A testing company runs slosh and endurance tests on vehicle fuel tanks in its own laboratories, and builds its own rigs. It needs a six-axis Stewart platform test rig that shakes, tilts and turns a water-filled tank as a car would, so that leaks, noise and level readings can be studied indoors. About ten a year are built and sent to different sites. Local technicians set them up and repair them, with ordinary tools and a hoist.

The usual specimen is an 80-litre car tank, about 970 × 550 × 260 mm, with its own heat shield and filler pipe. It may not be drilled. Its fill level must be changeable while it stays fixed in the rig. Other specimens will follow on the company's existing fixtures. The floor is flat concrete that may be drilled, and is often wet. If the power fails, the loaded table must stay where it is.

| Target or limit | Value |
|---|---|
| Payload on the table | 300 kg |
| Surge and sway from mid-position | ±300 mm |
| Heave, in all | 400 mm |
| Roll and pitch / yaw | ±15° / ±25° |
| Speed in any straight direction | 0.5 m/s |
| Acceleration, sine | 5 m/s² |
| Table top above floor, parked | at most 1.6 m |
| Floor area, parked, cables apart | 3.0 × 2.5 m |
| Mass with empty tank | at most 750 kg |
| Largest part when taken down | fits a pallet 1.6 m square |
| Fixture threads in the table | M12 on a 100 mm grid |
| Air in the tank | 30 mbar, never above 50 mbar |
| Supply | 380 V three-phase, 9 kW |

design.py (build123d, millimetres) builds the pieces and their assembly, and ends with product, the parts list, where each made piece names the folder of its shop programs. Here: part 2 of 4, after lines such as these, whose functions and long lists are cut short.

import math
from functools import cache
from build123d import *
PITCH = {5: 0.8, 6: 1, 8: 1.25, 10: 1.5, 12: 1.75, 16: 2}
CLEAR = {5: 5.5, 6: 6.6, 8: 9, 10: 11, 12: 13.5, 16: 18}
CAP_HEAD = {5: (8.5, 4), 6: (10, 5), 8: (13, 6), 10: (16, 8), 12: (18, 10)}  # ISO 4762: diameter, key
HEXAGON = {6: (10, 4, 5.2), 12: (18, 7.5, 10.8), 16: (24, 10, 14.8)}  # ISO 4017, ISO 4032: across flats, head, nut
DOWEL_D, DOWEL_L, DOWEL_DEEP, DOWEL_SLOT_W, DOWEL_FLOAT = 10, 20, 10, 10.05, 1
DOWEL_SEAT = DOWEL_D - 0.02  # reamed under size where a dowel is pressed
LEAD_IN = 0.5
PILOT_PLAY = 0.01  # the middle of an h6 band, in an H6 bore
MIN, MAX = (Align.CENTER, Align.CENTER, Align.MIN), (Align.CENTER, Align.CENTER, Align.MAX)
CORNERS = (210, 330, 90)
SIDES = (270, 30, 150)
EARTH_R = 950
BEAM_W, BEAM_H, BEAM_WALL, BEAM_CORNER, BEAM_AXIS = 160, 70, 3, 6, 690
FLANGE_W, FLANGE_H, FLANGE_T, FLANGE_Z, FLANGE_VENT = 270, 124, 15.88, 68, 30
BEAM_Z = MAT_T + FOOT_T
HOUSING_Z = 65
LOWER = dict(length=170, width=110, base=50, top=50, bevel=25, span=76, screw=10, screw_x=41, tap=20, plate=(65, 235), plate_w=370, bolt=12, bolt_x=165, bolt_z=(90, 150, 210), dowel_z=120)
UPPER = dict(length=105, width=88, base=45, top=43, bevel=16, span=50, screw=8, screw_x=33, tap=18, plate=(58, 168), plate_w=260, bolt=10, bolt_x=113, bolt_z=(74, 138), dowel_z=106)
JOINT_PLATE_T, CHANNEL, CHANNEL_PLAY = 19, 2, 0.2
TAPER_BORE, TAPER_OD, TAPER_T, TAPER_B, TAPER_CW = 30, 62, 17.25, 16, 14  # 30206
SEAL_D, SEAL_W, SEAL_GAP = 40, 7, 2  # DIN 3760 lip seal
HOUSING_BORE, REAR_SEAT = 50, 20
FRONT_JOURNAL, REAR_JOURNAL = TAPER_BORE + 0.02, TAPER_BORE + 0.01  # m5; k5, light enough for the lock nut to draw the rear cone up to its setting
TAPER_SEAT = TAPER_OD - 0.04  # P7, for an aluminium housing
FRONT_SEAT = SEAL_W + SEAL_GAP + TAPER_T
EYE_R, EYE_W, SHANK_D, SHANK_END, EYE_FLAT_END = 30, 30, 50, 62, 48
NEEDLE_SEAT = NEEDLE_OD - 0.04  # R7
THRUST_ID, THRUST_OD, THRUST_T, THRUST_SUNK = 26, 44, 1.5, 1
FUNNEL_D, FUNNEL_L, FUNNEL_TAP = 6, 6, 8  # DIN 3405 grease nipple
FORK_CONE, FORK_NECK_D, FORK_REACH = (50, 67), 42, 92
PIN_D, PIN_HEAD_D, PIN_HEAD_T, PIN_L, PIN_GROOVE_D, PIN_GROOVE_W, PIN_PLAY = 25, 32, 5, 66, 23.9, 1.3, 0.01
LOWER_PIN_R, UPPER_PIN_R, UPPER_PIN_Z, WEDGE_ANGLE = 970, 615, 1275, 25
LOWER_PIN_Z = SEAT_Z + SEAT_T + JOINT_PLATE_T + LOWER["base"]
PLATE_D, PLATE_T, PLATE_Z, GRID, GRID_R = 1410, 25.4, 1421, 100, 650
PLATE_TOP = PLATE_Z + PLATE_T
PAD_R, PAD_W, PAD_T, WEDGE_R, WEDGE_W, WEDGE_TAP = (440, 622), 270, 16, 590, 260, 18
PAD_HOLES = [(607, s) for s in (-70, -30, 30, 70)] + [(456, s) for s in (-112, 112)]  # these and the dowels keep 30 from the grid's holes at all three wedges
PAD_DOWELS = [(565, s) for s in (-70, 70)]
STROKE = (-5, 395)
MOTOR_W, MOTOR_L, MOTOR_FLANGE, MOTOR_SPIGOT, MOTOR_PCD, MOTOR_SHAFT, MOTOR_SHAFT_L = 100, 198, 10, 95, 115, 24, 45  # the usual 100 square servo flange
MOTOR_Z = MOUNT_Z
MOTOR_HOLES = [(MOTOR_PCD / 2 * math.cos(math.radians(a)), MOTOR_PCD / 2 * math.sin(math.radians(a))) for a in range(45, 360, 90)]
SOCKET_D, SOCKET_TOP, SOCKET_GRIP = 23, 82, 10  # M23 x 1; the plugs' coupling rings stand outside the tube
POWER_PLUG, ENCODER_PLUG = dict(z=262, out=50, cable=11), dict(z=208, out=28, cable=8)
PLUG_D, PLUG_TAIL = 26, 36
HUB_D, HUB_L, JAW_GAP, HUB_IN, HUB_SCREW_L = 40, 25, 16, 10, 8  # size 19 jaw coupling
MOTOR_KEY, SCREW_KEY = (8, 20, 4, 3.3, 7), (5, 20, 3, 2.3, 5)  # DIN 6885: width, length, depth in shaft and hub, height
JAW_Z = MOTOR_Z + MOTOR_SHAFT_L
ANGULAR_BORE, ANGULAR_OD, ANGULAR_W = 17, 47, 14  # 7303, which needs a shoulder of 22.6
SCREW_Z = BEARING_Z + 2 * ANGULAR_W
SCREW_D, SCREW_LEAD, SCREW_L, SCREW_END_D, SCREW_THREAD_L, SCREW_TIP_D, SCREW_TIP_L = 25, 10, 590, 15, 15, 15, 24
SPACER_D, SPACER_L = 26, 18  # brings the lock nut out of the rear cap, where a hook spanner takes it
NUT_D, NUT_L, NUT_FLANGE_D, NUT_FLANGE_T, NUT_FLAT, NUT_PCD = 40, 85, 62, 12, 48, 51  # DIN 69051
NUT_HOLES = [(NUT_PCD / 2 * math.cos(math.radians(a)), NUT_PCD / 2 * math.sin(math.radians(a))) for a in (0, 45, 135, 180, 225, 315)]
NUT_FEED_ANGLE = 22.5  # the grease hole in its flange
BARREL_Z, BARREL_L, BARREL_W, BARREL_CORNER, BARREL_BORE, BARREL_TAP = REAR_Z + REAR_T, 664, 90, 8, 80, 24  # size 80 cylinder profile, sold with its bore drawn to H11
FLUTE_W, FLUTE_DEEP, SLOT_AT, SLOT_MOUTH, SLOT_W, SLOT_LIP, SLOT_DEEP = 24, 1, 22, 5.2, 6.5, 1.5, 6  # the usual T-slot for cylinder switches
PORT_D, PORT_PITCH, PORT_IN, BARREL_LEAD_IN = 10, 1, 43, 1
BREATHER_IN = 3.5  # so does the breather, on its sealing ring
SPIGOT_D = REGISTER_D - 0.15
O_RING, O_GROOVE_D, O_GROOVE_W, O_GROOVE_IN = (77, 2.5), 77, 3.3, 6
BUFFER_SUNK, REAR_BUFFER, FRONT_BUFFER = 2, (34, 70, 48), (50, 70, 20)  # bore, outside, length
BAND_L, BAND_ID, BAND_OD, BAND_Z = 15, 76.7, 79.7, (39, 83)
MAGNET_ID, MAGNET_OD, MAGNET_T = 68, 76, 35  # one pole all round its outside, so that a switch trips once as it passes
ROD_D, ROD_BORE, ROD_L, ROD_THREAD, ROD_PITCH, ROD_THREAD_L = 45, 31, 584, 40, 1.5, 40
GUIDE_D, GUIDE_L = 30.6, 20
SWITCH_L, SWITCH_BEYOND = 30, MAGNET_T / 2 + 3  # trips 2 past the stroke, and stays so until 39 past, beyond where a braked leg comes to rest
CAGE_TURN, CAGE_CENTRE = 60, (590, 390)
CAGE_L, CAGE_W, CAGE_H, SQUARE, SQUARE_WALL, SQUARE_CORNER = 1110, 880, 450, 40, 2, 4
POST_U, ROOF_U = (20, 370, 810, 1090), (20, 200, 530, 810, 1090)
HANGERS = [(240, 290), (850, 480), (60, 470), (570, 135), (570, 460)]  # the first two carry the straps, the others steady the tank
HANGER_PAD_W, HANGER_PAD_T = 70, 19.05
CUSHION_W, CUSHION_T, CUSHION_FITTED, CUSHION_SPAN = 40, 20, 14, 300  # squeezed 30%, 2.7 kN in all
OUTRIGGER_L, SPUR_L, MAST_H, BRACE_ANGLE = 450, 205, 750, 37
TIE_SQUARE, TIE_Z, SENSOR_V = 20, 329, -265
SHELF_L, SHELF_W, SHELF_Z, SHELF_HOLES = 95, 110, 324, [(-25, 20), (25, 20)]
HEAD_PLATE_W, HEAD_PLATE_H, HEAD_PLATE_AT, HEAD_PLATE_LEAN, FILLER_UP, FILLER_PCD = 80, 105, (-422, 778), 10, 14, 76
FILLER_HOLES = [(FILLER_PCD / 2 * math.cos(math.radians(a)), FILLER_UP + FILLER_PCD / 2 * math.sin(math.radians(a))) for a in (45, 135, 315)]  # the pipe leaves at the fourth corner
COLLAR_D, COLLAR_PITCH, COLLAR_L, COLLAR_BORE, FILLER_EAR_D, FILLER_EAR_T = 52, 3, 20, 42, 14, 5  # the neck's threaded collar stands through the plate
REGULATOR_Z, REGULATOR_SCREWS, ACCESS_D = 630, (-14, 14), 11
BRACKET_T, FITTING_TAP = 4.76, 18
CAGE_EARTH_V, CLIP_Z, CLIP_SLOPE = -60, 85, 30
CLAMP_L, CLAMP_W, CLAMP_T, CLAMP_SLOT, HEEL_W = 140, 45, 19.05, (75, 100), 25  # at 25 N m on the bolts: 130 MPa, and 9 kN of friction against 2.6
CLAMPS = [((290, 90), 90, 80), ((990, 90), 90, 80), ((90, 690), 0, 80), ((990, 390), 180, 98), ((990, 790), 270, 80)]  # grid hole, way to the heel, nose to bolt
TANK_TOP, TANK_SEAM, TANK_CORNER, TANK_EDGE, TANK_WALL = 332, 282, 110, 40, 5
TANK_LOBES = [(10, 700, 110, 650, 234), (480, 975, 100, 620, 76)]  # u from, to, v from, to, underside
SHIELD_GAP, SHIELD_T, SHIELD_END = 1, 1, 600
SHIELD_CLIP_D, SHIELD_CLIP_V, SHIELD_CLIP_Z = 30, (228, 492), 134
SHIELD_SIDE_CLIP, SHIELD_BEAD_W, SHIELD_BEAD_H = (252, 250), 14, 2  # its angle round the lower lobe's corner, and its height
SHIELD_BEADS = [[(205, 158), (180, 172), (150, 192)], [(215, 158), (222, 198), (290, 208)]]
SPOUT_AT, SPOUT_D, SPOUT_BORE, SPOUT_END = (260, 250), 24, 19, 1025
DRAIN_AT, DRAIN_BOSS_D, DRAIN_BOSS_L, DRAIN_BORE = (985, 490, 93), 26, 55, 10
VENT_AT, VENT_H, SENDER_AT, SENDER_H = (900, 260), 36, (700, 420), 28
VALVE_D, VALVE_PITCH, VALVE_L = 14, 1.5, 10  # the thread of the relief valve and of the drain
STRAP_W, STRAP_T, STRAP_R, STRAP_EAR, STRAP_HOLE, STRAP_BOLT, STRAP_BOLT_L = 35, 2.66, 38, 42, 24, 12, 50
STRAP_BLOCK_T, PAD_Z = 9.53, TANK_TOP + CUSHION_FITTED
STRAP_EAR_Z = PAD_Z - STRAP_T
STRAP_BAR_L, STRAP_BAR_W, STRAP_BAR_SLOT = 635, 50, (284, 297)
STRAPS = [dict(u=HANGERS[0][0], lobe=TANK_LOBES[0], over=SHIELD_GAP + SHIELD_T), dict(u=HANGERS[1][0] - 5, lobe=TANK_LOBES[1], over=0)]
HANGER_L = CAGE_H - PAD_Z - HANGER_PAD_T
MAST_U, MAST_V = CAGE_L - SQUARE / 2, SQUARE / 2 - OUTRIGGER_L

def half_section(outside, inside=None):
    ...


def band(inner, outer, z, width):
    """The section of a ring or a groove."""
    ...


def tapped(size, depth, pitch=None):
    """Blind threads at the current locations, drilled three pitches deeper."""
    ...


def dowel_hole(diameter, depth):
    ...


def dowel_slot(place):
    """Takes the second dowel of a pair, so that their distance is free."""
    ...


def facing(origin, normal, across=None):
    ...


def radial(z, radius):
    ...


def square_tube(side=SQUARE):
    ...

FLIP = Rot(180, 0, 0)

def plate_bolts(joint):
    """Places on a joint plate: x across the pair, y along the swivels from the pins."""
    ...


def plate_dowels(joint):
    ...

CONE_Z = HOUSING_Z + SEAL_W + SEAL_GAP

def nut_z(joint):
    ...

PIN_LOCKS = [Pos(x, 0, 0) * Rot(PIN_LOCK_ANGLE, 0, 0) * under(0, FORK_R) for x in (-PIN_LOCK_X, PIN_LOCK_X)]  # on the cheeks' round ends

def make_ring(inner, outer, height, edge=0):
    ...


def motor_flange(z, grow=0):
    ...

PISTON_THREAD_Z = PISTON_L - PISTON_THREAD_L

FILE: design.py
GUIDE = ([(GUIDE_D, 0, 1), (GUIDE_D, GUIDE_L, 1)], [(SCREW_TIP_D + 0.1, 0, LEAD_IN), (SCREW_TIP_D + 0.1, GUIDE_L, LEAD_IN)])


def make_tip_guide():  # steadies the screw's free end inside the rod and keeps the nut on
    with BuildPart() as guide:
        revolve(half_section(*GUIDE), Axis.Z)
    return guide.part


def make_rear_buffer():
    return make_ring(*REAR_BUFFER)


def make_front_buffer():
    return make_ring(*FRONT_BUFFER)


def make_guide_band():
    with BuildPart() as strip:
        revolve(band(BAND_ID, BAND_OD, 0, BAND_L), Axis.Z)
        with Locations((BAND_OD / 2, 0)):
            Box(10, 3, BAND_L, align=MIN, mode=Mode.SUBTRACT)  # the cut also lets air past the piston
    return strip.part


def make_o_ring():
    with BuildPart() as ring:
        Torus((O_RING[0] + O_RING[1]) / 2, O_RING[1] / 2)
    return ring.part


def keyway(shaft, key, z):
    """The floor of a closed keyway on the +x side of a shaft."""
    return facing((shaft / 2 - key[2], 0, z), (1, 0, 0), (0, 0, 1))


SCREW_END_Z = JAW_Z + JAW_GAP - SCREW_Z
SCREW_THREAD_Z = -2 * ANGULAR_W - SPACER_L - SCREW_THREAD_L
MOTOR_KEY_AT, SCREW_KEY_AT = keyway(MOTOR_SHAFT, MOTOR_KEY, MOTOR_SHAFT_L - HUB_L / 2), keyway(SCREW_END_D, SCREW_KEY, SCREW_END_Z + HUB_L / 2)


def make_ball_screw():
    steps = [(SCREW_END_D, SCREW_END_Z, 0.5), (SCREW_END_D, SCREW_THREAD_Z), (ANGULAR_BORE, SCREW_THREAD_Z, 0.5), (ANGULAR_BORE, 0), (SCREW_D, 0), (SCREW_D, SCREW_L, 1),
             (SCREW_TIP_D, SCREW_L), (SCREW_TIP_D, SCREW_L + SCREW_TIP_L, 0.5)]
    with BuildPart() as screw:
        revolve(half_section(steps), Axis.Z)
        revolve(band(14.3, SCREW_D, SCREW_L + GUIDE_L + 0.1, 1.1), Axis.Z, mode=Mode.SUBTRACT)  # DIN 471
        with BuildSketch(SCREW_KEY_AT):
            SlotOverall(SCREW_KEY[1], SCREW_KEY[0])
        extrude(amount=SCREW_KEY[0], mode=Mode.SUBTRACT)
    return screw.part


NUT_FEED = Rot(0, 0, NUT_FEED_ANGLE) * facing((NUT_FLANGE_D / 2, 0, -NUT_FLANGE_T / 2), (1, 0, 0), (0, 1, 0))


def make_ball_nut():
    with BuildPart() as nut:
        Cylinder(NUT_FLANGE_D / 2, NUT_FLANGE_T, align=MAX)
        Box(NUT_FLANGE_D, NUT_FLAT, NUT_FLANGE_T, align=MAX, mode=Mode.INTERSECT)
        with Locations(*NUT_HOLES):
            Hole(CLEAR[6] / 2)
        Cylinder(NUT_D / 2 - 0.01, NUT_L - NUT_FLANGE_T, align=MIN)
        chamfer(nut.edges().filter_by(GeomType.CIRCLE).sort_by(Axis.Z)[-1], 0.8)
        Hole(SCREW_D / 2 + 0.2)
        with Locations(NUT_FEED):
            tapped(FUNNEL_D, FUNNEL_TAP)
            Cylinder(1.5, NUT_FLANGE_D / 2, align=MAX, mode=Mode.SUBTRACT)
    return nut.part


def make_angular_inner_ring():
    with BuildPart() as ring:
        revolve(band(ANGULAR_BORE, 28.6, 0, ANGULAR_W), Axis.Z)
    return ring.part


def make_angular_outer_ring():
    with BuildPart() as ring:  # with its balls and seals
        revolve(half_section([(ANGULAR_OD, 0, 0.6), (ANGULAR_OD, ANGULAR_W, 0.6)], [(39, 0), (39, 0.6), (28.7, 0.6), (28.7, ANGULAR_W - 0.6), (39, ANGULAR_W - 0.6), (39, ANGULAR_W)]), Axis.Z)
    return ring.part


ROTOR = [(MOTOR_SHAFT, -184), (MOTOR_SHAFT, -162), (70, -162), (70, -156), (MOTOR_SHAFT, -156), (MOTOR_SHAFT, -128), (46, -128), (46, -24), (MOTOR_SHAFT, -24)]  # brake disc, magnets


def make_servo_motor():
    with BuildPart() as case:
        extrude(motor_flange(0), amount=-MOTOR_L)
        with Locations(*[Pos(x, y, -MOTOR_FLANGE) * Rot(0, 0, math.degrees(math.atan2(y, x))) for x, y in MOTOR_HOLES]):
            Hole(CLEAR[6] / 2)
            with Locations((-7, 0)):
                Box(30, MOTOR_W, MOTOR_L, align=(Align.MIN, Align.CENTER, Align.MAX), mode=Mode.SUBTRACT)  # room for the screw and its driver
        revolve(half_section([(MOTOR_SPIGOT - PILOT_PLAY, 0), (MOTOR_SPIGOT - PILOT_PLAY, 3, LEAD_IN)]), Axis.Z)
        with Locations(*[facing((0, -SOCKET_TOP, plug["z"] - MOTOR_Z), (0, -1, 0)) for plug in (POWER_PLUG, ENCODER_PLUG)]):
            Cylinder(SOCKET_D / 2, SOCKET_TOP - MOTOR_W / 2, align=MAX)
        room = [(d + 0.1 if d == MOTOR_SHAFT else d + 1, z + (-0.3 if k in (0, 1, 2, 5, 6) else 0.3)) for k, (d, z) in enumerate(ROTOR)]
        revolve(half_section([*room, (MOTOR_SHAFT + 0.1, 3)]), Axis.Z, mode=Mode.SUBTRACT)
    return case.part


def make_servo_rotor():
    with BuildPart() as rotor:
        revolve(half_section([*ROTOR, (MOTOR_SHAFT, MOTOR_SHAFT_L, 0.5)]), Axis.Z)
        with BuildSketch(MOTOR_KEY_AT):
            SlotOverall(MOTOR_KEY[1], MOTOR_KEY[0])
        extrude(amount=MOTOR_KEY[0], mode=Mode.SUBTRACT)
    return rotor.part


def make_key(key):
    with BuildPart() as bar:
        with BuildSketch():
            SlotOverall(key[1], key[0])
        extrude(amount=key[4])
    return bar.part


def jaws(z, start, count):
    """Sectors of 30 degrees."""
    with BuildSketch(Plane.XY.offset(z)) as sketch:
        with PolarLocations(0, count, start):
            Polygon((0, 0), (HUB_D, -HUB_D * math.tan(math.radians(15))), (HUB_D, HUB_D * math.tan(math.radians(15))), align=None)
        Circle(HUB_D / 2, mode=Mode.INTERSECT)
        Circle(13, mode=Mode.SUBTRACT)
    return sketch.sketch


def make_coupling_hub(bore, key, start):
    with BuildPart() as hub:
        Cylinder(HUB_D / 2, HUB_L, align=MAX)
        extrude(jaws(0, start, 3), amount=JAW_GAP - 1)
        Hole(bore / 2)
        Box(bore / 2 + key[3], key[0], HUB_L, align=(Align.MIN, Align.CENTER, Align.MAX), mode=Mode.SUBTRACT)
        with Locations(facing((0, 0, -HUB_IN), (1, 0, 0))):
            Cylinder(2.5, HUB_D, align=MAX, mode=Mode.SUBTRACT)
    return hub.part


def make_coupling_spider():
    with BuildPart() as spider:
        extrude(jaws(0, 30, 6), amount=JAW_GAP)
        revolve(band(21, 26, 0, JAW_GAP), Axis.Z)
    return spider.part


def make_motor_plug(plug):
    """An angled M23 plug; z runs out of the socket, the cable leaves toward -x."""
    with BuildPart() as body:
        Cylinder(PLUG_D / 2, plug["out"] + PLUG_D / 2, align=MIN)
        chamfer(body.edges().filter_by(GeomType.CIRCLE).sort_by(Axis.Z)[-1], 3)
        with Locations(facing((0, 0, plug["out"]), (1, 0, 0))):
            Cylinder(PLUG_D / 2 - 3, PLUG_TAIL, align=MAX)
        Cylinder(SOCKET_D / 2, SOCKET_GRIP, align=MIN, mode=Mode.SUBTRACT)
    return body.part


def make_limit_switch():
    with BuildPart() as switch:  # drops into the slot from above; a screw turns its anchor under the lips
        Box(SLOT_MOUTH - 0.2, SLOT_DEEP, SWITCH_L, align=(Align.CENTER, Align.MAX, Align.CENTER))
    return switch.part


def make_breather():
    with BuildPart() as plug:
        revolve(half_section([(PORT_D, -BREATHER_IN, 0.6), (PORT_D, 0), (13.5, 0), (13.5, 1.5), (11, 1.5), (11, 7, 1.5)]), Axis.Z)
        with BuildSketch(Plane.XY.offset(1.5)):
            RegularPolygon(7, 6, major_radius=False)
        extrude(amount=3)
    return plug.part


# ================================================================ platform
WEDGE_FACE = UPPER["base"] + JOINT_PLATE_T
_sin, _cos = math.sin(math.radians(WEDGE_ANGLE)), math.cos(math.radians(WEDGE_ANGLE))
UPPER_AXES = facing((UPPER_PIN_R, 0, UPPER_PIN_Z), (-_cos, 0, _sin), (0, 1, 0))  # between a pair of upper pins
LOWER_AXES = facing((LOWER_PIN_R, 0, LOWER_PIN_Z), (1, 0, 0), (0, 1, 0))
WEDGE_AT = Pos(WEDGE_R, 0, PLATE_Z)


def plate_on(axes, joint):
    return axes * facing((0, -joint["base"] - JOINT_PLATE_T, 0), (0, 1, 0), (-1, 0, 0))


WEDGE_SEAT = WEDGE_AT.inverse() * plate_on(UPPER_AXES, UPPER)
WEDGE_H = PLATE_Z - UPPER_PIN_Z - (WEDGE_FACE - (WEDGE_R - UPPER_PIN_R) * _sin) / _cos
WEDGE_L = (WEDGE_H - PAD_T) * _cos / _sin


def make_wedge():
    with BuildPart() as wedge:
        with Locations((PAD_R[0] - WEDGE_R, 0)):
            Box(PAD_R[1] - PAD_R[0], PAD_W, PAD_T, align=(Align.MIN, Align.CENTER, Align.MAX))
        with BuildSketch(Plane.XZ):
            Polygon((-WEDGE_L, -PAD_T), (0, -WEDGE_H), (0, -PAD_T), align=None)
        extrude(amount=WEDGE_W / 2, both=True)
        with Locations(*[(r - WEDGE_R, s) for r, s in PAD_HOLES]):
            Hole(CLEAR[10] / 2)
        with Locations(*[WEDGE_SEAT * Pos(at) for at in plate_dowels(UPPER)]):
            dowel_hole(DOWEL_SEAT, DOWEL_DEEP + 1)
        with Locations(*[(r - WEDGE_R, s) for r, s in PAD_DOWELS]):
            dowel_hole(DOWEL_D, DOWEL_DEEP + 1)
        extrude(dowel_slot(Pos(PAD_DOWELS[1][0] - WEDGE_R, PAD_DOWELS[1][1]) * Rot(0, 0, 90)), amount=-DOWEL_DEEP - 1, mode=Mode.SUBTRACT)
        with Locations(*[WEDGE_SEAT * Pos(at) for at in plate_bolts(UPPER)]):
            tapped(UPPER["bolt"], WEDGE_TAP)
    return wedge.part


def on_sides(places):
    return [tuple(Vector(at).rotate(Axis.Z, side))[:2] for side in SIDES for at in places]


def grid_holes():
    """M12 on a square grid; the wedges' screws and dowels stand clear of it."""
    steps = range(-(GRID_R // GRID), GRID_R // GRID + 1)
    return [tuple(Vector(i * GRID, j * GRID).rotate(Axis.Z, CAGE_TURN))[:2] for i in steps for j in steps if math.hypot(i, j) * GRID < GRID_R]


def make_top_plate():
    with BuildPart() as plate:
        Cylinder(PLATE_D / 2, PLATE_T, align=MIN)
        with Locations(*grid_holes()):
            Hole(6)
        with Locations(*on_sides(PAD_HOLES)):
            Hole(5)
        with Locations(*on_sides(PAD_DOWELS)):
            Hole(DOWEL_SEAT / 2)
    return plate.part


# ================================================================ cage
RAIL_L, POST_L = CAGE_W - 2 * SQUARE, CAGE_H - 2 * SQUARE
MAST_L, TIE_L = MAST_H - SQUARE, OUTRIGGER_L - SQUARE
BRACE_RUN = SPUR_L - 5 - SQUARE / 2 / math.cos(math.radians(BRACE_ANGLE))
BRACE_L = BRACE_RUN / math.sin(math.radians(BRACE_ANGLE))
MAST_HOLES = [REGULATOR_Z + z - SQUARE for z in REGULATOR_SCREWS]


def cage_tube(length, side=SQUARE, holes=(), far_wall=1):
    with BuildPart() as tube:
        extrude(square_tube(side), amount=length)
        for z in holes:
            with Locations(facing((0, far_wall * side / 2, z), (0, far_wall, 0))):
                CounterBoreHole(CLEAR[6] / 2, ACCESS_D / 2, side / 2)  # the screw goes in through the far wall and clamps the near one
    return tube.part


def make_long_rail():
    return cage_tube(CAGE_L)


def make_cross_rail():
    return cage_tube(RAIL_L)


def make_post():
    return cage_tube(POST_L)


def make_hanger():
    return cage_tube(HANGER_L)


def make_outrigger():
    return cage_tube(OUTRIGGER_L)


def make_spur():
    return cage_tube(SPUR_L)


def make_mast():
    return cage_tube(MAST_L, holes=MAST_HOLES)


def make_tie():
    return cage_tube(TIE_L, TIE_SQUARE, [-SENSOR_V], -1)


def make_brace():
    with BuildPart() as brace:
        extrude(square_tube(), amount=2 * BRACE_L, both=True)
        split(bisect_by=Plane((0, 0, 0), z_dir=Vector(0, 0, 1).rotate(Axis.Y, -BRACE_ANGLE)))
        split(bisect_by=Plane((0, 0, BRACE_L), z_dir=Vector(0, 0, 1).rotate(Axis.Y, 90 - BRACE_ANGLE)), keep=Keep.BOTTOM)
    return brace.part


def drilled_plate(length, width, thickness, holes=()):
    with BuildPart() as plate:
        with BuildSketch():
            RectangleRounded(length, width, 3)
            for at in holes:
                with Locations(at):
                    Circle(CLEAR[6] / 2, mode=Mode.SUBTRACT)
        extrude(amount=thickness)
    return plate.part


def make_hanger_pad():
    return drilled_plate(HANGER_PAD_W, HANGER_PAD_W, HANGER_PAD_T)


def make_strap_bar():
    with BuildPart() as bar:
        with BuildSketch():
            RectangleRounded(STRAP_BAR_L, STRAP_BAR_W, 3)
            with GridLocations(sum(STRAP_BAR_SLOT), 0, 2, 1):
                SlotCenterToCenter(STRAP_BAR_SLOT[1] - STRAP_BAR_SLOT[0], CLEAR[STRAP_BOLT], mode=Mode.SUBTRACT)
        extrude(amount=HANGER_PAD_T)
    return bar.part


def make_strap_block():  # backs a strap's ear up to its bend
    with BuildPart() as block:
        with BuildSketch():
            RectangleRounded(2 * (STRAP_EAR - STRAP_HOLE), STRAP_W, 3)
            Circle(CLEAR[STRAP_BOLT] / 2, mode=Mode.SUBTRACT)
        extrude(amount=STRAP_BLOCK_T)
    return block.part


def make_tank_cushion():
    with BuildPart() as cushion:
        Box(HANGER_PAD_W, CUSHION_W, CUSHION_T, align=MAX)
    return cushion.part


def make_shelf():
    return drilled_plate(SHELF_L, SHELF_W, BRACKET_T, SHELF_HOLES)


def make_head_plate():
    with BuildPart() as plate:
        add(drilled_plate(HEAD_PLATE_W, HEAD_PLATE_H, BRACKET_T))
        with Locations((0, FILLER_UP)):
            Hole((COLLAR_D + 1) / 2)  # for the filler neck
        with Locations(*FILLER_HOLES):
            Hole(3)
    return plate.part


def make_clamp_bar():
    with BuildPart() as bar:
        with BuildSketch() as flat:
            Rectangle(CLAMP_L, CLAMP_W, align=(Align.MIN, Align.CENTER))
            chamfer(flat.vertices().group_by(Axis.X)[0], 8)
            with Locations((sum(CLAMP_SLOT) / 2, 0)):
                SlotCenterToCenter(CLAMP_SLOT[1] - CLAMP_SLOT[0], CLEAR[12], mode=Mode.SUBTRACT)
        extrude(amount=CLAMP_T)
    return bar.part


def make_clamp_heel():
    with BuildPart() as heel:
        Box(HEEL_W, HEEL_W, SQUARE, align=MIN)
    return heel.part


def strap_sizes(strap):
    """Half width inside, level of the inside's floor, and the middle across the cage."""
    _, _, v0, v1, floor = strap["lobe"]
    return (v1 - v0) / 2 + strap["over"] + 0.5, floor - strap["over"], (v0 + v1) / 2


def tank_strap(strap):
    half, floor, _ = strap_sizes(strap)
    ear = STRAP_EAR_Z - floor
    with BuildPart() as sheet:
        with BuildSketch(Plane.XZ) as side:
            Polygon((0, -STRAP_T), (half + STRAP_T, -STRAP_T), (half + STRAP_T, ear), (half + STRAP_EAR, ear), (half + STRAP_EAR, ear + STRAP_T), (half, ear + STRAP_T), (half, 0), (0, 0), align=None)
            for at, radius in (((half + STRAP_T, -STRAP_T), STRAP_R + STRAP_T), ((half, 0), STRAP_R), ((half + STRAP_T, ear), STRAP_T), ((half, ear + STRAP_T), 2 * STRAP_T)):
                fillet(side.vertices().sort_by_distance(at)[0], radius)
        extrude(amount=STRAP_W / 2, both=True)
        with Locations((half + STRAP_HOLE, 0, ear)):
            Hole(CLEAR[STRAP_BOLT] / 2)
        mirror(about=Plane.YZ)
    return sheet.part


def make_front_strap():
    return tank_strap(STRAPS[0])


def make_rear_strap():
    return tank_strap(STRAPS[1])


# ================================================================ the specimen and its fittings
def tank_lobe(lobe, grow):
    u0, u1, v0, v1, floor = lobe
    with BuildPart() as slab:
        with BuildSketch(Plane.XY.offset(floor - grow)):
            with Locations(((u0 + u1) / 2, (v0 + v1) / 2)):
                RectangleRounded(u1 - u0 + 2 * grow, v1 - v0 + 2 * grow, TANK_CORNER + grow)
        extrude(amount=TANK_TOP - floor + 2 * grow)
        fillet(slab.edges().filter_by(Plane.XY), TANK_EDGE + grow)
    return slab.part


@cache
def tank_form(grow):
    return tank_lobe(TANK_LOBES[0], grow) + tank_lobe(TANK_LOBES[1], grow)


DRAIN = facing(DRAIN_AT, (1, 0, 0))


def make_fuel_tank():
    with BuildPart() as tank:
        add(tank_form(0))
        with BuildSketch(Plane.XY.offset(TANK_SEAM)):  # pinch seam, cut back at the straps
            for u0, u1, v0, v1, _ in TANK_LOBES:
                with Locations(((u0 + u1) / 2, (v0 + v1) / 2)):
                    RectangleRounded(u1 - u0 + 12, v1 - v0 + 12, TANK_CORNER + 6)
            with Locations(*[(strap["u"], 0) for strap in STRAPS]):
                Rectangle(STRAP_W + 1, 2 * CAGE_W, mode=Mode.SUBTRACT)
        extrude(amount=5)
        with Locations((*SENDER_AT, TANK_TOP)):
            Cylinder(70, 14, align=MIN)
            Box(30, 24, SENDER_H, align=MIN)
        with Locations((*VENT_AT, TANK_TOP)):
            Cylinder(24, VENT_H, align=MIN)
        with Locations(facing((SPOUT_END, *SPOUT_AT), (1, 0, 0))):
            Cylinder(SPOUT_D / 2, 60, align=MAX)
            Cylinder(SPOUT_BORE / 2, 60, align=MAX, mode=Mode.SUBTRACT)
        with Locations(DRAIN):
            Cylinder(DRAIN_BOSS_D / 2, DRAIN_BOSS_L, align=MAX)
            Cylinder(DRAIN_BORE / 2, DRAIN_BOSS_L, align=MAX, mode=Mode.SUBTRACT)
            Cylinder(VALVE_D / 2, VALVE_L + 3, align=MAX, mode=Mode.SUBTRACT)
        add(tank_form(-TANK_WALL), mode=Mode.SUBTRACT)
    return tank.part


def shield_beads():
    """Two pressed beads that fan out above the near clip."""
    with BuildPart() as beads:
        with BuildSketch(Plane.YZ.offset(TANK_LOBES[1][0] - 10)):
            for start, end in (pair for run in SHIELD_BEADS for pair in zip(run, run[1:])):
                SlotCenterPoint((Vector(start) + Vector(end)) / 2, end, SHIELD_BEAD_W)
        extrude(amount=TANK_CORNER / 2)
        add(tank_lobe(TANK_LOBES[1], SHIELD_GAP + SHIELD_T + SHIELD_BEAD_H), mode=Mode.INTERSECT)
    return beads.part


def make_heat_shield():
    (u0, _, v0, _, floor), skin = TANK_LOBES[1], SHIELD_GAP + SHIELD_T
    low, side_clip = floor - 10, Pos(u0 + TANK_CORNER, v0 + TANK_CORNER, SHIELD_SIDE_CLIP[1]) * Rot(0, 0, SHIELD_SIDE_CLIP[0]) * facing((TANK_CORNER + skin - 0.8, 0, 0), (1, 0, 0))
    with BuildPart() as shield:  # dimpled foil
        add(tank_form(skin))
        add(shield_beads())
        add(tank_form(SHIELD_GAP), mode=Mode.SUBTRACT)
        with BuildSketch(Plane.XZ) as side:
            Polygon((0, low), (SHIELD_END - 90, low), (SHIELD_END, low + 110), (SHIELD_END, TANK_SEAM - 40), (SHIELD_END - 40, TANK_SEAM - 2), (90, TANK_SEAM - 2), (0, TANK_SEAM - 50), align=None)
        extrude(amount=-CAGE_W, mode=Mode.INTERSECT)
        with BuildSketch():
            Polygon((0, 230), (330, 590), (330, CAGE_W), (0, CAGE_W), align=None)
        extrude(amount=CAGE_H, mode=Mode.SUBTRACT)
        with Locations(*[facing((u0 - skin, v, SHIELD_CLIP_Z), (-1, 0, 0)) for v in SHIELD_CLIP_V]):
            Cone(SHIELD_CLIP_D / 2, SHIELD_CLIP_D / 3, 2, align=MIN)  # push-on clips
            Cylinder(4, 6, align=MIN)
        with Locations(side_clip):
            Cylinder(4, 6, align=MIN)
    return shield.part


def screw_in_valve(diameter, height):
    with BuildPart() as valve:
        revolve(half_section([(VALVE_D, -VALVE_L, 1), (VALVE_D, 0), (diameter, 0), (diameter, height, 2)]), Axis.Z)
        with BuildSketch():
            RegularPolygon(9.5, 6, major_radius=False)
        extrude(amount=8)
    return valve.part


def make_relief_valve():
    return screw_in_valve(18, 26)


def make_drain_coupling():  # shut until a drain hose is plugged on
    return screw_in_valve(16, 34)

HEAD_PLATE = Pos(MAST_U - SQUARE / 2, *HEAD_PLATE_AT) * Rot(-HEAD_PLATE_LEAN, 0, 0) * facing((0, 0, 0), (-1, 0, 0), (0, -1, 0))
FILLER_D, FILLER_CUP_D, FILLER_CUP_L, FILLER_WALL, FILLER_GRIP = 30, 60, 85, 4, 25
FILLER_CAP_D, FILLER_CAP_L, FILLER_CAP_DEEP, FILLER_CLIP_W = 62, 19, 15, 9
FILLER_MOUTH = HEAD_PLATE * Pos(0, FILLER_UP)
FILLER_RUN, FILLER_BEND = [(1110, *SPOUT_AT), (1170, 135, 310), (1170, 85, 460), (1170, 48, 655), (1168, -250, 708)], 80


def make_filler_pipe():
    """It falls all the way from the neck to the tank. The neck's three ears have steel bushes."""
    start, end, rise = Vector(SPOUT_END - FILLER_GRIP, *SPOUT_AT), (FILLER_MOUTH * Pos(0, 0, 25 - FILLER_CUP_L)).position, Vector(0, -0.8, 0.6)
    outlet = end - rise * (FILLER_CUP_D / 2 + 5)
    with BuildPart() as pipe:
        with Locations(FILLER_MOUTH):
            Cylinder(FILLER_CUP_D / 2, FILLER_CUP_L, align=MAX)
            Cylinder(COLLAR_D / 2, COLLAR_L, align=MIN)
        with BuildSketch(Plane(HEAD_PLATE)):
            for at in FILLER_HOLES:
                SlotCenterPoint((0.2 * Vector(0, FILLER_UP) + 0.8 * Vector(at)), at, FILLER_EAR_D)
            with Locations(*FILLER_HOLES):
                Circle(CLEAR[6] / 2, mode=Mode.SUBTRACT)
        extrude(amount=-FILLER_EAR_T)
        with Locations(facing(outlet, rise)):  # the socket for the pipe
            Cylinder(FILLER_D / 2 + 2, FILLER_CUP_D / 2, align=MIN)
            Cylinder(SPOUT_D / 2 + 1, FILLER_CUP_D / 2, align=MIN, mode=Mode.SUBTRACT)
        with Locations(FILLER_MOUTH * Pos(0, 0, -FILLER_WALL)):
            Cylinder(FILLER_CUP_D / 2 - FILLER_WALL, FILLER_CUP_L - 2 * FILLER_WALL, align=MAX, mode=Mode.SUBTRACT)
            Cylinder(COLLAR_BORE / 2, COLLAR_L + FILLER_WALL, align=MIN, mode=Mode.SUBTRACT)
        with BuildLine() as run:
            FilletPolyline(start, *FILLER_RUN, outlet - rise * 35, outlet + rise * 4, radius=FILLER_BEND)
        with BuildSketch(Plane(start, z_dir=(1, 0, 0))):
            Circle(FILLER_D / 2)
            Circle(SPOUT_D / 2, mode=Mode.SUBTRACT)
        sweep(path=run.wire())
    return pipe.part


def make_filler_cap():
    """The floor of its thread, which presses the seal, lies on z = 0."""
    top = FILLER_CAP_L - FILLER_CAP_DEEP
    with BuildPart() as cap:
        revolve(half_section([(FILLER_CAP_D, -FILLER_CAP_DEEP), (FILLER_CAP_D, top, 2)], [(COLLAR_D, -FILLER_CAP_DEEP), (COLLAR_D, 0), (0, 0), (0, top)]), Axis.Z)
        with BuildSketch(Plane.XY.offset(top)):
            SlotOverall(COLLAR_D, 10, rotation=90)  # the grip
        extrude(amount=10)
    return cap.part


def make_filler_clip():
    with BuildPart() as clip:
        Cylinder(FILLER_D / 2 + 0.7, FILLER_CLIP_W)
        with Locations(facing((FILLER_D / 2 + 4, 0, 0), (0, 1, 0))):
            Cylinder(4, 22)  # the worm's housing
        Cylinder(FILLER_D / 2 - 0.02, FILLER_CLIP_W, mode=Mode.SUBTRACT)
    return clip.part


RELIEF = facing((30, -35, -8), (1, 0, 0))  # a second port of the regulator's outlet side


BOWL_D, BOWL_Y, BONNET_Z = 48, -35, 30
TIE_WRAP_W, TIE_WRAP_T, TIE_WRAP_Z = 4.8, 1.2, (-51, -78)


def make_filter_regulator():
    """Its back lies on y = 0."""
    with BuildPart() as unit:
        Box(60, 66, 54, align=(Align.CENTER, Align.MAX, Align.CENTER))
        chamfer(unit.edges().filter_by(Axis.Z), 6)
        with Locations((0, BOWL_Y)):
            add(revolve(half_section([(12, -118), (12, -100), (BOWL_D, -100, 8), (BOWL_D, BONNET_Z)]), Axis.Z, mode=Mode.PRIVATE))
        with Locations((0, BOWL_Y, -60)), PolarLocations(BOWL_D / 2, 4, 45):
            Box(4, 10, 50, mode=Mode.SUBTRACT)  # the windows of the bowl's guard
        with Locations(*[facing((0, 0, z), (0, 1, 0)) for z in REGULATOR_SCREWS]):
            Cylinder(3, FITTING_TAP, align=MAX, mode=Mode.SUBTRACT)
        with Locations(RELIEF):
            Cylinder(VALVE_D / 2, VALVE_L + 3, align=MAX, mode=Mode.SUBTRACT)
    return unit.part


def make_regulator_knob():
    with BuildPart() as knob:  # with its bonnet
        revolve(half_section([(BOWL_D, 0), (36, 18), (36, 55, 3)]), Axis.Z)
        with Locations((0, 0, 24)), PolarLocations(18, 12):
            Cylinder(1.5, 31, align=MIN, mode=Mode.SUBTRACT)
    return knob.part


def round_mast_and_bowl(grow):
    corner, far, near = (SQUARE / 2 - SQUARE_CORNER, SQUARE - SQUARE_CORNER), SQUARE_CORNER + grow, BOWL_D / 2 + grow
    lean = math.asin((near - far) / math.dist(corner, (0, BOWL_Y))) - math.atan2(corner[0], corner[1] - BOWL_Y)
    flank = [(near * math.cos(lean), BOWL_Y + near * math.sin(lean)), (corner[0] + far * math.cos(lean), corner[1] + far * math.sin(lean))]
    with BuildSketch() as sketch:
        Polygon(*flank, *[(-x, y) for x, y in reversed(flank)], align=None)
        with Locations((0, corner[1])):
            SlotCenterToCenter(2 * corner[0], 2 * far)
        with Locations((0, BOWL_Y)):
            Circle(near)
    return sketch.sketch


def make_cable_tie():
    with BuildPart() as tie:
        extrude(round_mast_and_bowl(TIE_WRAP_T), amount=TIE_WRAP_W / 2, both=True)
        with Locations((0, BOWL_Y - BOWL_D / 2 - 3)):
            Box(7, 5, 7)
        extrude(round_mast_and_bowl(0), amount=TIE_WRAP_W, both=True, mode=Mode.SUBTRACT)
    return tie.part


PUMP_L, PUMP_W, PUMP_BASE, PUMP_H = 88, 120, 40, 150
DISPLAY_W, DISPLAY_H, DISPLAY_Z, BEZEL_T = 40, 24, 118, 3


def make_pump_base():
    with BuildPart() as base:
        Box(PUMP_L, PUMP_W - 16, PUMP_BASE, align=MIN)
        fillet(base.edges().filter_by(Axis.Z), 14)
        with Locations((0, 4)):
            Box(PUMP_L + 4, 58, PUMP_BASE + 10, align=MIN)
        with Locations((0, 10)):
            Cylinder(28, PUMP_H + 18, align=MIN)
        with BuildSketch(Plane.YZ) as bezel:
            Polygon((-55, 96), (27, 100), (27, 138), (-28, 136), align=None)
            fillet(bezel.vertices(), 4)
        extrude(amount=-PUMP_L / 2 - BEZEL_T)
        with Locations((-PUMP_L / 2 - BEZEL_T, 0, DISPLAY_Z)):
            Box(2, DISPLAY_W, DISPLAY_H, mode=Mode.SUBTRACT)
        add(make_pump_case(), mode=Mode.SUBTRACT)
        with Locations(*[Pos(at) * FLIP for at in SHELF_HOLES]):
            Cylinder(3, FITTING_TAP, align=MAX, mode=Mode.SUBTRACT)
    return base.part


def make_pump_case():
    with BuildPart() as case:
        with Locations((0, 0, PUMP_BASE)):
            Box(PUMP_L, PUMP_W, PUMP_H - PUMP_BASE, align=MIN)
        fillet(case.edges().filter_by(Axis.X).group_by(Axis.Z)[-1], 30)
        Cylinder(20, 2 * PUMP_H, align=MIN, mode=Mode.SUBTRACT)
        with Locations((-PUMP_L / 2, 0, DISPLAY_Z)):
            Box(PUMP_L, DISPLAY_W, DISPLAY_H, mode=Mode.SUBTRACT)
    return case.part


SENSOR_H = 60


def make_pressure_sensor():
    with BuildPart() as sensor:
        revolve(half_section([(48, 0, 2), (46, SENSOR_H, 3)]), Axis.Z)
        Cylinder(3, FITTING_TAP, align=MIN, mode=Mode.SUBTRACT)
    return sensor.part


HOSE_D, COUPLING_L = 18, 44


def make_hose_coupling():
    half = COUPLING_L / 2
    with BuildPart() as sleeve:  # the hose is drawn through it
        revolve(half_section([(24, -half, 1), (24, -4), (29, -4, 1), (29, half, 2)], [(HOSE_D, -half), (HOSE_D, half)]), Axis.Z)
    return sleeve.part


LINE_D, LINE_VALVE_L = 7, 40


def make_line_valve():
    half = LINE_VALVE_L / 2
    with BuildPart() as valve:  # the line is drawn through it
        revolve(half_section([(10, -half), (13, 2), (21, 2, 2), (21, half - 4, 2), (10, half - 4), (10, half)], [(LINE_D, -half), (LINE_D, half)]), Axis.Z)
    return valve.part


def make_tube_plug():
    with BuildPart() as plug:
        with BuildSketch():
            RectangleRounded(SQUARE, SQUARE, SQUARE_CORNER)
        extrude(amount=2)
        extrude(square_tube(SQUARE - 2 * SQUARE_WALL), amount=-12)
    return plug.part


TRUNK_D = 26


def make_cabinet_plug(diameter):
    with BuildPart() as plug:
        Box(90, diameter + 30, diameter + 16, align=(Align.MIN, Align.CENTER, Align.MIN))
        fillet(plug.edges().filter_by(Axis.X), 5)
    return plug.part


SWITCH_PLUG_L = 50
WELD_STUD_L, WELD_FLANGE_D, WELD_FLANGE_T = 16, 7.5, 1  # ISO 13918 PT, M6
EYELET_HOLE, EYELET_T, EYELET_L, EYELET_D = 6.4, 1, 22, 5.6
CLIP_BORE, CLIP_WALL, CLIP_W, CLIP_REACH, CLIP_TAB = 14.2, 2.8, 15, 18, 2
CLIP_HIGH = CLIP_BORE / 2 + CLIP_WALL


def make_switch_plug():
    with BuildPart() as plug:
        revolve(half_section([(13, 0, 1), (15, 14), (15, SWITCH_PLUG_L - 14), (10, SWITCH_PLUG_L, 1)]), Axis.Z)
    return plug.part


def make_earth_eyelet():
    with BuildPart() as eyelet:
        with BuildSketch():
            Circle(6)
            Rectangle(EYELET_L - 6, EYELET_D - 1, align=(Align.MIN, Align.CENTER))
            Circle(EYELET_HOLE / 2, mode=Mode.SUBTRACT)
        extrude(amount=EYELET_T)
        with Locations(facing((EYELET_L, 0, EYELET_D / 2), (1, 0, 0))):
            Cylinder(EYELET_D / 2, 9, align=MAX)
    return eyelet.part


def make_cable_clamp():
    with BuildPart() as clamp:
        with BuildSketch(Plane.XZ):
            with Locations((-CLIP_REACH, 0)):
                Rectangle(CLIP_REACH + CLIP_W / 2, CLIP_TAB, align=Align.MIN)
            with Locations((-CLIP_REACH, CLIP_HIGH)):
                Circle(CLIP_HIGH)
                Circle(CLIP_BORE / 2, mode=Mode.SUBTRACT)
        extrude(amount=CLIP_W / 2, both=True)
        Hole(EYELET_HOLE / 2)
    return clamp.part


# ================================================================ fasteners
LOCK_WASHER_D, LOCK_WASHER_W, LOCK_WASHER_T = 11.8, 2.5, 1.6  # DIN 127 B, M6, pressed flat


def make_lock_washer():
    with BuildPart() as washer:
        revolve(band(LOCK_WASHER_D - 2 * LOCK_WASHER_W, LOCK_WASHER_D, 0, LOCK_WASHER_T), Axis.Z)
        with Locations(Pos(LOCK_WASHER_D / 2, 0, LOCK_WASHER_T / 2) * Rot(30, 0, 0)):
            Box(LOCK_WASHER_D / 2, 0.4, 4 * LOCK_WASHER_T, mode=Mode.SUBTRACT)
    return washer.part


def make_weld_stud():
    with BuildPart() as stud:
        revolve(half_section([(WELD_FLANGE_D, 0), (WELD_FLANGE_D, WELD_FLANGE_T, 0.25), (5.34, WELD_FLANGE_T), (5.34, 2), (6, 2), (6, WELD_STUD_L, 0.6)]), Axis.Z)
    return stud.part


def make_cap_screw(size, length):
    head, key = CAP_HEAD[size]
    with BuildPart() as screw:
        revolve(half_section([(size, -length, 0.6), (size, 0), (head, 0), (head, size, size / 10)]), Axis.Z)
        with BuildSketch(Plane.XY.offset(size)):
            RegularPolygon(key / 2, 6, major_radius=False)
        extrude(amount=-0.55 * size, mode=Mode.SUBTRACT)
    return screw.part


def make_set_screw(size, length):
    with BuildPart() as screw:
        revolve(half_section([(size, -length, 0.6), (size, 0)]), Axis.Z)
        with BuildSketch():
            RegularPolygon(size / 4, 6, major_radius=False)
        extrude(amount=-0.39 * length, mode=Mode.SUBTRACT)
    return screw.part


def make_hex_bolt(size, length):
    flats, head, _ = HEXAGON[size]
    with BuildPart() as bolt:
        revolve(half_section([(size, -length, 0.6), (size, 0)]), Axis.Z)
        with BuildSketch():
            RegularPolygon(flats / 2, 6, major_radius=False)
        extrude(amount=head)
    return bolt.part


def make_hex_nut(size, insert=False):
    flats, _, height = HEXAGON[size]
    with BuildPart() as nut:
        with BuildSketch():
            RegularPolygon(flats / 2, 6, major_radius=False)
            Circle(size / 2, mode=Mode.SUBTRACT)
        extrude(amount=height)
        if insert:
            revolve(half_section([(0.94 * flats, height), (0.8 * flats, height + 0.3 * size)], [(size, height), (size, height + 0.3 * size)]), Axis.Z)
    return nut.part


def make_dowel():
    with BuildPart() as dowel:
        revolve(half_section([(DOWEL_D, 0, 1), (DOWEL_D, DOWEL_L, 1)]), Axis.Z)
    return dowel.part


# ================================================================ where things stand
def turned(angle):
    return Rot(0, 0, angle)


def up(z):
    return Pos(0, 0, z)


def way(place, *direction):
    """A direction of a placed piece, in the product's frame."""
    return (place * Pos(direction)).position - place.position


def spot(place, *at):
    return (place * Pos(at)).position


class Joint:
    """A Hooke joint: its housing, its swivel shaft, the fork on that, and the pin with its head away from the twin joint."""

    def __init__(self, sizes, pair, side, toward):
        self.sizes, self.housing = sizes, pair * Pos(side * sizes["span"], 0, 0)
        self.at, self.swivel = self.housing.position, way(pair, 0, 0, 1)
        self.along = (toward - self.at).normalized()
        self.across = self.swivel.cross(self.along).normalized()
        self.shaft, self.fork = facing(self.at, self.swivel, self.across), facing(self.at, self.along, self.across)
        self.locks, head = [self.fork * lock for lock in PIN_LOCKS], self.across * math.copysign(1, self.across.dot(way(pair, side, 0, 0)))
        self.pin = facing(self.at, head, head.cross(way(self.locks[0], 0, 0, 1)))  # its flats face the set screws
        self.nipple = self.housing * radial(HOUSING_Z + sizes["length"] / 2, sizes["top"])
        self.rear = self.housing * up(HOUSING_Z + sizes["length"])
        self.bearings = [up(HOUSING_Z + FRONT_SEAT) * FLIP, up(HOUSING_Z + sizes["length"] - REAR_SEAT)]


LOWER_PAIRS, UPPER_PAIRS = [turned(a) * LOWER_AXES for a in CORNERS], [turned(a) * UPPER_AXES for a in SIDES]
LEGS = [(k, side, (k if side > 0 else k - 1) % 3) for k in range(3) for side in (1, -1)]  # corner, its side, upper pair
FEET = [Joint(LOWER, LOWER_PAIRS[k], side, spot(UPPER_PAIRS[top], -side * UPPER["span"], 0, 0)) for k, side, top in LEGS]
HEADS = [Joint(UPPER, UPPER_PAIRS[top], -side, foot.at) for foot, (k, side, top) in zip(FEET, LEGS)]
JOINTS = FEET + HEADS
LEG_L = (HEADS[0].at - FEET[0].at).length
BARRELS = [foot.fork for foot in FEET]
RODS = [facing(foot.at, foot.along, head.across) for foot, head in zip(FEET, HEADS)]
ROD_Z = LEG_L - FORK_REACH - ROD_L
PISTON_Z = ROD_Z - PISTON_THREAD_Z
PISTONS = [leg * up(PISTON_Z) * turned(-90 - NUT_FEED_ANGLE) for leg in BARRELS]
SWITCHES = [Pos(x, SLOT_DEEP - BARREL_W / 2, PISTON_Z + MAGNET_T / 2 + end + math.copysign(SWITCH_BEYOND, end)) for x, end in zip((SLOT_AT, -SLOT_AT), STROKE)]
LOWER_PLATES, UPPER_PLATES = [plate_on(pair, LOWER) for pair in LOWER_PAIRS], [plate_on(pair, UPPER) for pair in UPPER_PAIRS]
HALVES = [turned(corner + 60 * side) * Pos(BEAM_AXIS, 0, 0) * facing((0, 0, 0), (0, -side, 0), (side, 0, 0)) for corner in CORNERS for side in (1, -1)]  # at mid-side, z toward the corner
SPLICES = [half * Pos(0, FLANGE_Z) for half in HALVES[::2]]
CAGE = turned(CAGE_TURN) * Pos(-CAGE_CENTRE[0], -CAGE_CENTRE[1], PLATE_TOP)
RAIL_V, RAIL_Z = (SQUARE / 2, CAGE_W - SQUARE / 2), (SQUARE / 2, CAGE_H - SQUARE / 2)
CROSS_RAILS = [(u, RAIL_Z[0]) for u in (ROOF_U[0], ROOF_U[-1])] + [(u, RAIL_Z[1]) for u in ROOF_U]
CLAMP_BOLTS = [CAGE * Pos(*at, 0) * turned(angle) for at, angle, _ in CLAMPS]
CLAMP_BARS = [bolt * Pos(-reach, 0, 0) for bolt, (_, _, reach) in zip(CLAMP_BOLTS, CLAMPS)]
STRAP_PLACES = [CAGE * Pos(strap["u"], strap_sizes(strap)[2]) * turned(90) for strap in STRAPS]
STRAP_BOLTS = [place * Pos(side * (strap_sizes(strap)[0] + STRAP_HOLE), 0) for place, strap in zip(STRAP_PLACES, STRAPS) for side in (-1, 1)]
CUSHIONS = [*[CAGE * Pos(u, v) * turned(90) for u, v in HANGERS[2:]], *[place * Pos(side * CUSHION_SPAN / 2, 0) for place in STRAP_PLACES for side in (-1, 1)]]
SHELF = CAGE * Pos(MAST_U - (SQUARE + SHELF_L) / 2, SHELF_W / 2 - OUTRIGGER_L - 10, SHELF_Z)
TIE = CAGE * facing((MAST_U - (SQUARE - TIE_SQUARE) / 2, 0, TIE_Z), (0, -1, 0), (1, 0, 0))
SENSOR = CAGE * Pos(MAST_U - (SQUARE - TIE_SQUARE) / 2, SENSOR_V, TIE_Z + TIE_SQUARE / 2)
REGULATOR = CAGE * Pos(MAST_U, -OUTRIGGER_L, REGULATOR_Z)
COUPLINGS = [CAGE * facing(at, along) for at, along in (((1134, 98, 535), (0, -2, 5)), ((1120, -128, 696), (0, -5, 2)), ((1118, -178, 718), (0, -2, 1)), ((1040, -372, 685), (-1, -2, -1)))]  # on the vent hose
LINE_VALVE = CAGE * facing((1160, -300, 787), (0, -3, 4))  # on the neck's breather line
TUBE_ENDS = [*[facing((u, v, z), (u - 1, 0, 0), (0, 1, 0)) for u in (0, CAGE_L) for v in RAIL_V for z in RAIL_Z], *[Pos(u, v, CAGE_H) for u, v in HANGERS], Pos(MAST_U, MAST_V, MAST_H),
             facing((MAST_U, -OUTRIGGER_L, RAIL_Z[0]), (0, -1, 0), (1, 0, 0)), facing((MAST_U - SQUARE / 2 - SPUR_L, MAST_V, RAIL_Z[0]), (-1, 0, 0), (0, 1, 0))]
CABINET_PLUGS = [Pos(1790, y, 0) * turned(-20) for y in (-75, -5, 65)]
TANK_PLUG = Pos(1790, 150, 0) * turned(-20)
SWITCH_PLUGS = [turned(CORNERS[corner]) * facing((745, side * 112, 150), (8, -4 * side, 4), (1, 2 * side, 0)) for corner, side, _ in LEGS]
EARTH_STUD = CAGE * Pos(MAST_U, CAGE_EARTH_V, SQUARE) * turned(-90)
EARTHS = [*[turned(corner) * Pos(EARTH_R, 0, BEAM_Z) * turned(180) for corner in CORNERS], EARTH_STUD * up(WELD_FLANGE_T)]
CLIP = CAGE * facing((CAGE_L, MAST_V, CLIP_Z), (1, 0, 0), (0, 0, 1)) * turned(CLIP_SLOPE)
STUDS = [(EARTH_STUD, EYELET_T + LOCK_WASHER_T), (CLIP, CLIP_TAB)]  # each with the thickness that its nut clamps


def plug_on(barrel, plug):
    return barrel * facing((0, SOCKET_GRIP - SOCKET_TOP, plug["z"]), (0, -1, 0), (0, 0, 1))


MOTOR_HUB, SCREW_HUB = up(JAW_Z), up(JAW_Z + JAW_GAP) * FLIP


def hub_screw(hub, shaft):
    return hub * facing((-shaft / 2 - HUB_SCREW_L, 0, -HUB_IN), (-1, 0, 0))


# ================================================================ helpers for the product's lists
def nth(name, k=0, each=1):
    """The copies of a piece that belong to the k-th leg, joint or corner."""
    return [f"{name}-{k * each + n + 1}" for n in range(each)]


def one(name, k=0):
    return f"{name}-{k + 1}"


def several(k, *names):
    return [copy for name in names for copy in (nth(name[0], k, name[1]) if isinstance(name, tuple) else nth(name, k))]


def own(name, j):
    """The lower or upper piece of joint j."""
    return one(f"{'Lower' if j < 6 else 'Upper'} {name}", j % 6)


def put(copies, place=Pos(), direction=(0, 0, 1), travel=40, **more):
    return {"put": [copies] if isinstance(copies, str) else copies, "from": way(place, *direction), "travel": travel, **more}


def led(copies, place, *moves):
    """Several straight moves, from the piece's place outward."""
    return {"put": [copies] if isinstance(copies, str) else copies, "path": [way(place, *move) for move in moves]}


def thread(size, pitch, start, end, male=True):
    start, end = ([0, 0, at] if isinstance(at, (int, float)) else list(at) for at in (start, end))
    return {"male": male, "d": size, "pitch": pitch, "from": start, "to": end}


def tapped_in(place, size, depth):
    return thread(size, PITCH[size], place.position, spot(place, 0, 0, -depth), False)


def fit(d, z, grade, ra=1.6, **more):
    """A band on a diameter about the piece's own axis, at the height z."""
    return {"at": [-d / 2, 0, z], "size": grade, "ra": ra, **more}


def both_faces(x, y, z, band=0.05):
    """Two faces, at x and -x, that set a width."""
    return [{"at": [side * x, y, z], "place": band} for side in (1, -1)]


def drawing(*features, **more):
    return {"general": "ISO 2768-mK", "features": list(features), **more}


def housing_fits(joint):
    return drawing(*[fit(TAPER_SEAT, z, "JS7") for z in (FRONT_SEAT / 2, joint["length"] - REAR_SEAT / 2)], *both_faces(joint["width"] / 2, 0, joint["length"] / 2, 0.04))


def plate_fits(joint):
    flanks = [face for x in (1, -1) for face in both_faces(joint["span"] + x * (joint["width"] + CHANNEL_PLAY) / 2, joint["dowel_z"], JOINT_PLATE_T + CHANNEL / 2, 0.04)]
    return drawing({"at": [*plate_dowels(joint)[0], JOINT_PLATE_T / 2], "size": "H8"}, *flanks)


def shaft_fits(joint):
    return drawing(fit(FRONT_JOURNAL, CONE_Z + TAPER_B / 2, "h5", 0.8), fit(REAR_JOURNAL, nut_z(joint) - TAPER_B / 2, "h5", 0.8), fit(SEAL_D, HOUSING_Z + SEAL_W / 2, "h9", 0.8),
                   {"at": [0, NEEDLE_SEAT / 2, 0], "size": "JS6", "ra": 0.8}, *both_faces(EYE_W / 2 - THRUST_SUNK, THRUST_OD / 2 - 2, 0))


def cap_fits(spigot_z, groove):
    return fit(SPIGOT_D, spigot_z, "h8"), fit(groove[0], groove[1] + groove[2] / 2, "h9")


def made(folder, material, finish, **more):
    return {"folder": folder, "material": material, "finish": finish, **more}


def bought(name, material, finish, grams, **more):
    return {"bought": name, "material": material, "finish": finish, "grams": grams, **more}


def cable(diameter, points, first=None, last=None, finish="black rubber"):
    """A smooth run through (body, point) pairs."""
    spots = [Vector(at) for _, at in points]
    ways = [(spots[min(k + 1, len(spots) - 1)] - at).normalized() if k == 0 else (at - spots[k - 1]).normalized() + ((spots[k + 1] - at).normalized() if k < len(spots) - 1 else Vector()) for k, at in enumerate(spots)]
    ways[0], ways[-1] = first or ways[0], last or ways[-1]
    return {"d": diameter, "finish": finish, "through": [[body, at, direction.normalized()] for (body, _), at, direction in zip(points, spots, ways)]}


def on(body, place, *points):
    return [(body, spot(place, *at)) for at in points]


def strokes(x=0, y=0, z=0, roll=0, pitch=0, yaw=0):
    """The six strokes for a move of the plate's centre."""
    move = Pos(x, y, PLATE_TOP + z) * Rot(roll, pitch, yaw) * up(-PLATE_TOP)
    return {f"leg {k + 1}.slide": round((spot(move, *head.at) - foot.at).length - LEG_L, 1) for k, (foot, head) in enumerate(zip(FEET, HEADS))}


BACK = (0, 0, -1)


def joint_steps(j):
    joint, rings = JOINTS[j], list(zip(nth("Taper bearing outer ring", j, 2), nth("Taper bearing inner ring", j, 2)))
    frame, washers = joint.housing, nth("Thrust washer", j, 2)
    return [{"group": f"eye {j + 1}", "steps": [{"put": [own("swivel shaft", j)]}, put(several(j, "Needle bearing cup", "Needle bearing needles"), joint.shaft, (1, 0, 0), 45),
                                                put(washers[0], joint.pin, travel=20), put(washers[1], joint.pin, BACK, 20)]},
            {"group": f"joint {j + 1}", "steps": [{"put": [own("housing", j)]}, put(list(rings[0]), frame, BACK), put(list(rings[1]), frame), put(one("Swivel seal", j), frame, BACK, 20),
                                                  put(f"@eye {j + 1}", frame, BACK, joint.sizes["length"] + 30), put(one("Swivel lock nut", j), frame, travel=25), put(one("Housing cover", j), frame, travel=25),
                                                  put(nth("Cover screw", j, 4), frame), put(one("Grease nipple", j), joint.nipple, travel=15), put(one("Dust cap", j), joint.nipple, travel=15)]}]


def pin_steps(j):
    return [put(one("Joint pin", j), JOINTS[j].pin, travel=PIN_L + 4), put(one("Pin circlip", j), JOINTS[j].pin, BACK, 6), put(one("Pin grease nipple", j), JOINTS[j].pin, travel=10),
            put(nth("Pin set screw", j, 2), JOINTS[j].locks[0], travel=20)]


def leg_steps(k):
    leg, rod, n = BARRELS[k], RODS[k], k + 1
    bearings, o_rings, hub_screws = list(zip(nth("Screw bearing outer ring", k, 2), nth("Screw bearing inner ring", k, 2))), nth("Cap O-ring", k, 2), nth("Hub set screw", k, 2)
    return [
        {"group": f"rear cap {n}", "steps": [{"put": [one("Rear cap", k)]}, put(list(bearings[1]), leg, BACK, 50), put(list(bearings[0]), leg, BACK), put(one("Bearing retainer", k), leg, BACK, 25),
                                             put(o_rings[0], leg, travel=30), put(one("Rear buffer", k), leg, travel=15)]},
        {"group": f"front cap {n}", "steps": [{"put": [one("Front cap", k)]}, put(one("Rod bush", k), leg, BACK, 70), put(one("Rod wiper seal", k), leg, travel=15),
                                              put(one("Front buffer", k), leg, BACK, 15), put(o_rings[1], leg, BACK, 45), put(one("Nose grease nipple", k), leg, (0, 1, 0), 10)]},
        {"group": f"rod {n}", "steps": [{"put": [one("Rod", k)]}, put(one("Rod lock ring", k), leg, BACK, 45), put(f"@front cap {n}", leg, travel=160),
                                        put(one("Fork", k + 6), leg, travel=45), put(one("Rod set screw", k), rod, (0, 1, 0), 15)]},
        {"group": f"foot {n}", "steps": [{"put": [one("Fork", k)]}, put(one("Foot lid", k), leg, travel=45), put(one("Lid set screw", k), leg, (0, 1, 0), 20), put(one("Fork nut", k), leg, travel=15)]},
        {"group": f"piston {n}", "steps": [{"put": [one("Piston", k)]}, {"put": nth("Guide band", k, 2), "in_place": "wound"}, put(one("Ring magnet", k), leg, BACK, 40)]},
        {"group": f"motor {n}", "steps": [{"put": several(k, "Servo motor", "Servo rotor")}, put(one("Motor key", k), leg, (1, 0, 0), 10), put(one("Coupling motor hub", k), leg),
                                          put(hub_screws[0], leg, (-1, 0, 0), 20), put(one("Coupling spider", k), leg, travel=25)]},
        {"group": f"leg {n}", "steps": [
            {"put": several(k, "Ball screw", "Ball nut")}, put(one("Nut grease nipple", k), PISTONS[k] * NUT_FEED, travel=10), put(f"@piston {n}", leg, travel=580),
            put(one("Striker ring", k), leg, BACK, 200), put(nth("Ball nut screw", k, 6), leg, BACK),
            put(one("Tip guide", k), leg, travel=30), put(one("Tip circlip", k), leg, travel=10), put(f"@rod {n}", leg, travel=460),
            put(one("Barrel", k), leg, BACK, 750), put(nth("Front cap screw", k, 4), leg, travel=45), put(nth("Breather plug", k, 2), leg, (0, 1, 0), 15), put(one("Grease port plug", k), leg, (0, -1, 0), 15),
            put(f"@rear cap {n}", leg, BACK, 160), put(one("Screw spacer", k), leg, BACK, 70), put(one("Screw lock nut", k), leg, BACK, 50), put(one("Screw key", k), leg, (1, 0, 0), 10),
            put(one("Coupling screw hub", k), leg, BACK, 35), put(hub_screws[1], leg, (-1, 0, 0), 20),
            put(one("Coupling housing", k), leg, BACK, 95), put(nth("Rear cap screw", k, 4), leg, BACK, 160),
            put(one("Motor plate", k), leg, BACK, 20), put(nth("Motor plate screw", k, 4), leg, BACK, 35), put(f"@motor {n}", leg, BACK, 75), put(nth("Motor screw", k, 4), leg, BACK, 220),
            put(one("Motor tube", k), leg, BACK, 210), put(nth("Tube screw", k, 6), leg, travel=35), put(f"@foot {n}", leg, BACK, 20), put(nth("Lid screw", k, 6), leg, BACK, 35),
            put(several(k, "Power plug", "Encoder plug", ("Limit switch", 2)), leg, (0, -1, 0), 40)]}]


def corner_steps(k):
    corner, beams, flanges = turned(CORNERS[k]), nth("Half beam", k, 2), nth("Splice flange", k, 2)
    return [{"group": f"corner {k + 1}", "steps": [{"put": [one("Foot plate", k)]}, put(beams[0]), put(beams[1]), put(one("End plate", k)), put(one("Lifting lug", k)), put(one("Corner seat", k)),
                                                   *[put(flanges[n], HALVES[2 * k + n], BACK) for n in (0, 1)]]}]


def lower_pair_steps(k):
    return [{"group": f"lower pair {k + 1}", "steps": [{"put": [one("Lower joint plate", k)]}, put(f"@joint {2 * k + 1}"), put(f"@joint {2 * k + 2}"), put(nth("Lower housing screw", k, 8), direction=BACK)]},
            put(nth("Plate dowel", k, 2)), put(f"@lower pair {k + 1}"), put(nth("Lower plate screw", k, 6), travel=50)]


def table_steps():
    """The table is built upside down on the bench, where a straight driver reaches every screw."""
    return [{"group": "table", "steps": [{"put": ["Top plate-1"]}, put(nth("Wedge dowel", 0, 6), direction=BACK, travel=25), put(nth("Wedge", 0, 3), direction=BACK),
                                         put(nth("Wedge screw", 0, 3 * len(PAD_HOLES)), direction=BACK)]}]


def table_on_legs():
    """The legs lean on the shop's trestles. The table hangs from a hoist while one pair of legs after the other is brought up to its wedge, dowelled and screwed.
    It hangs so again before any pin is drawn."""
    pairs = [step for k, plate in enumerate(UPPER_PLATES) for step in (put(one("Upper joint plate", k), plate, BACK), put(nth("Upper housing screw", k, 8), plate, BACK))]
    fixing = [step for k, plate in enumerate(UPPER_PLATES) for step in (put(nth("Plate dowel", k + 3, 2), plate), put(nth("Upper plate screw", k, 4), plate, travel=45))]
    return [*pairs, put("@table"), *fixing]


EARTH_WIRE = "#4c7a30 rubber"
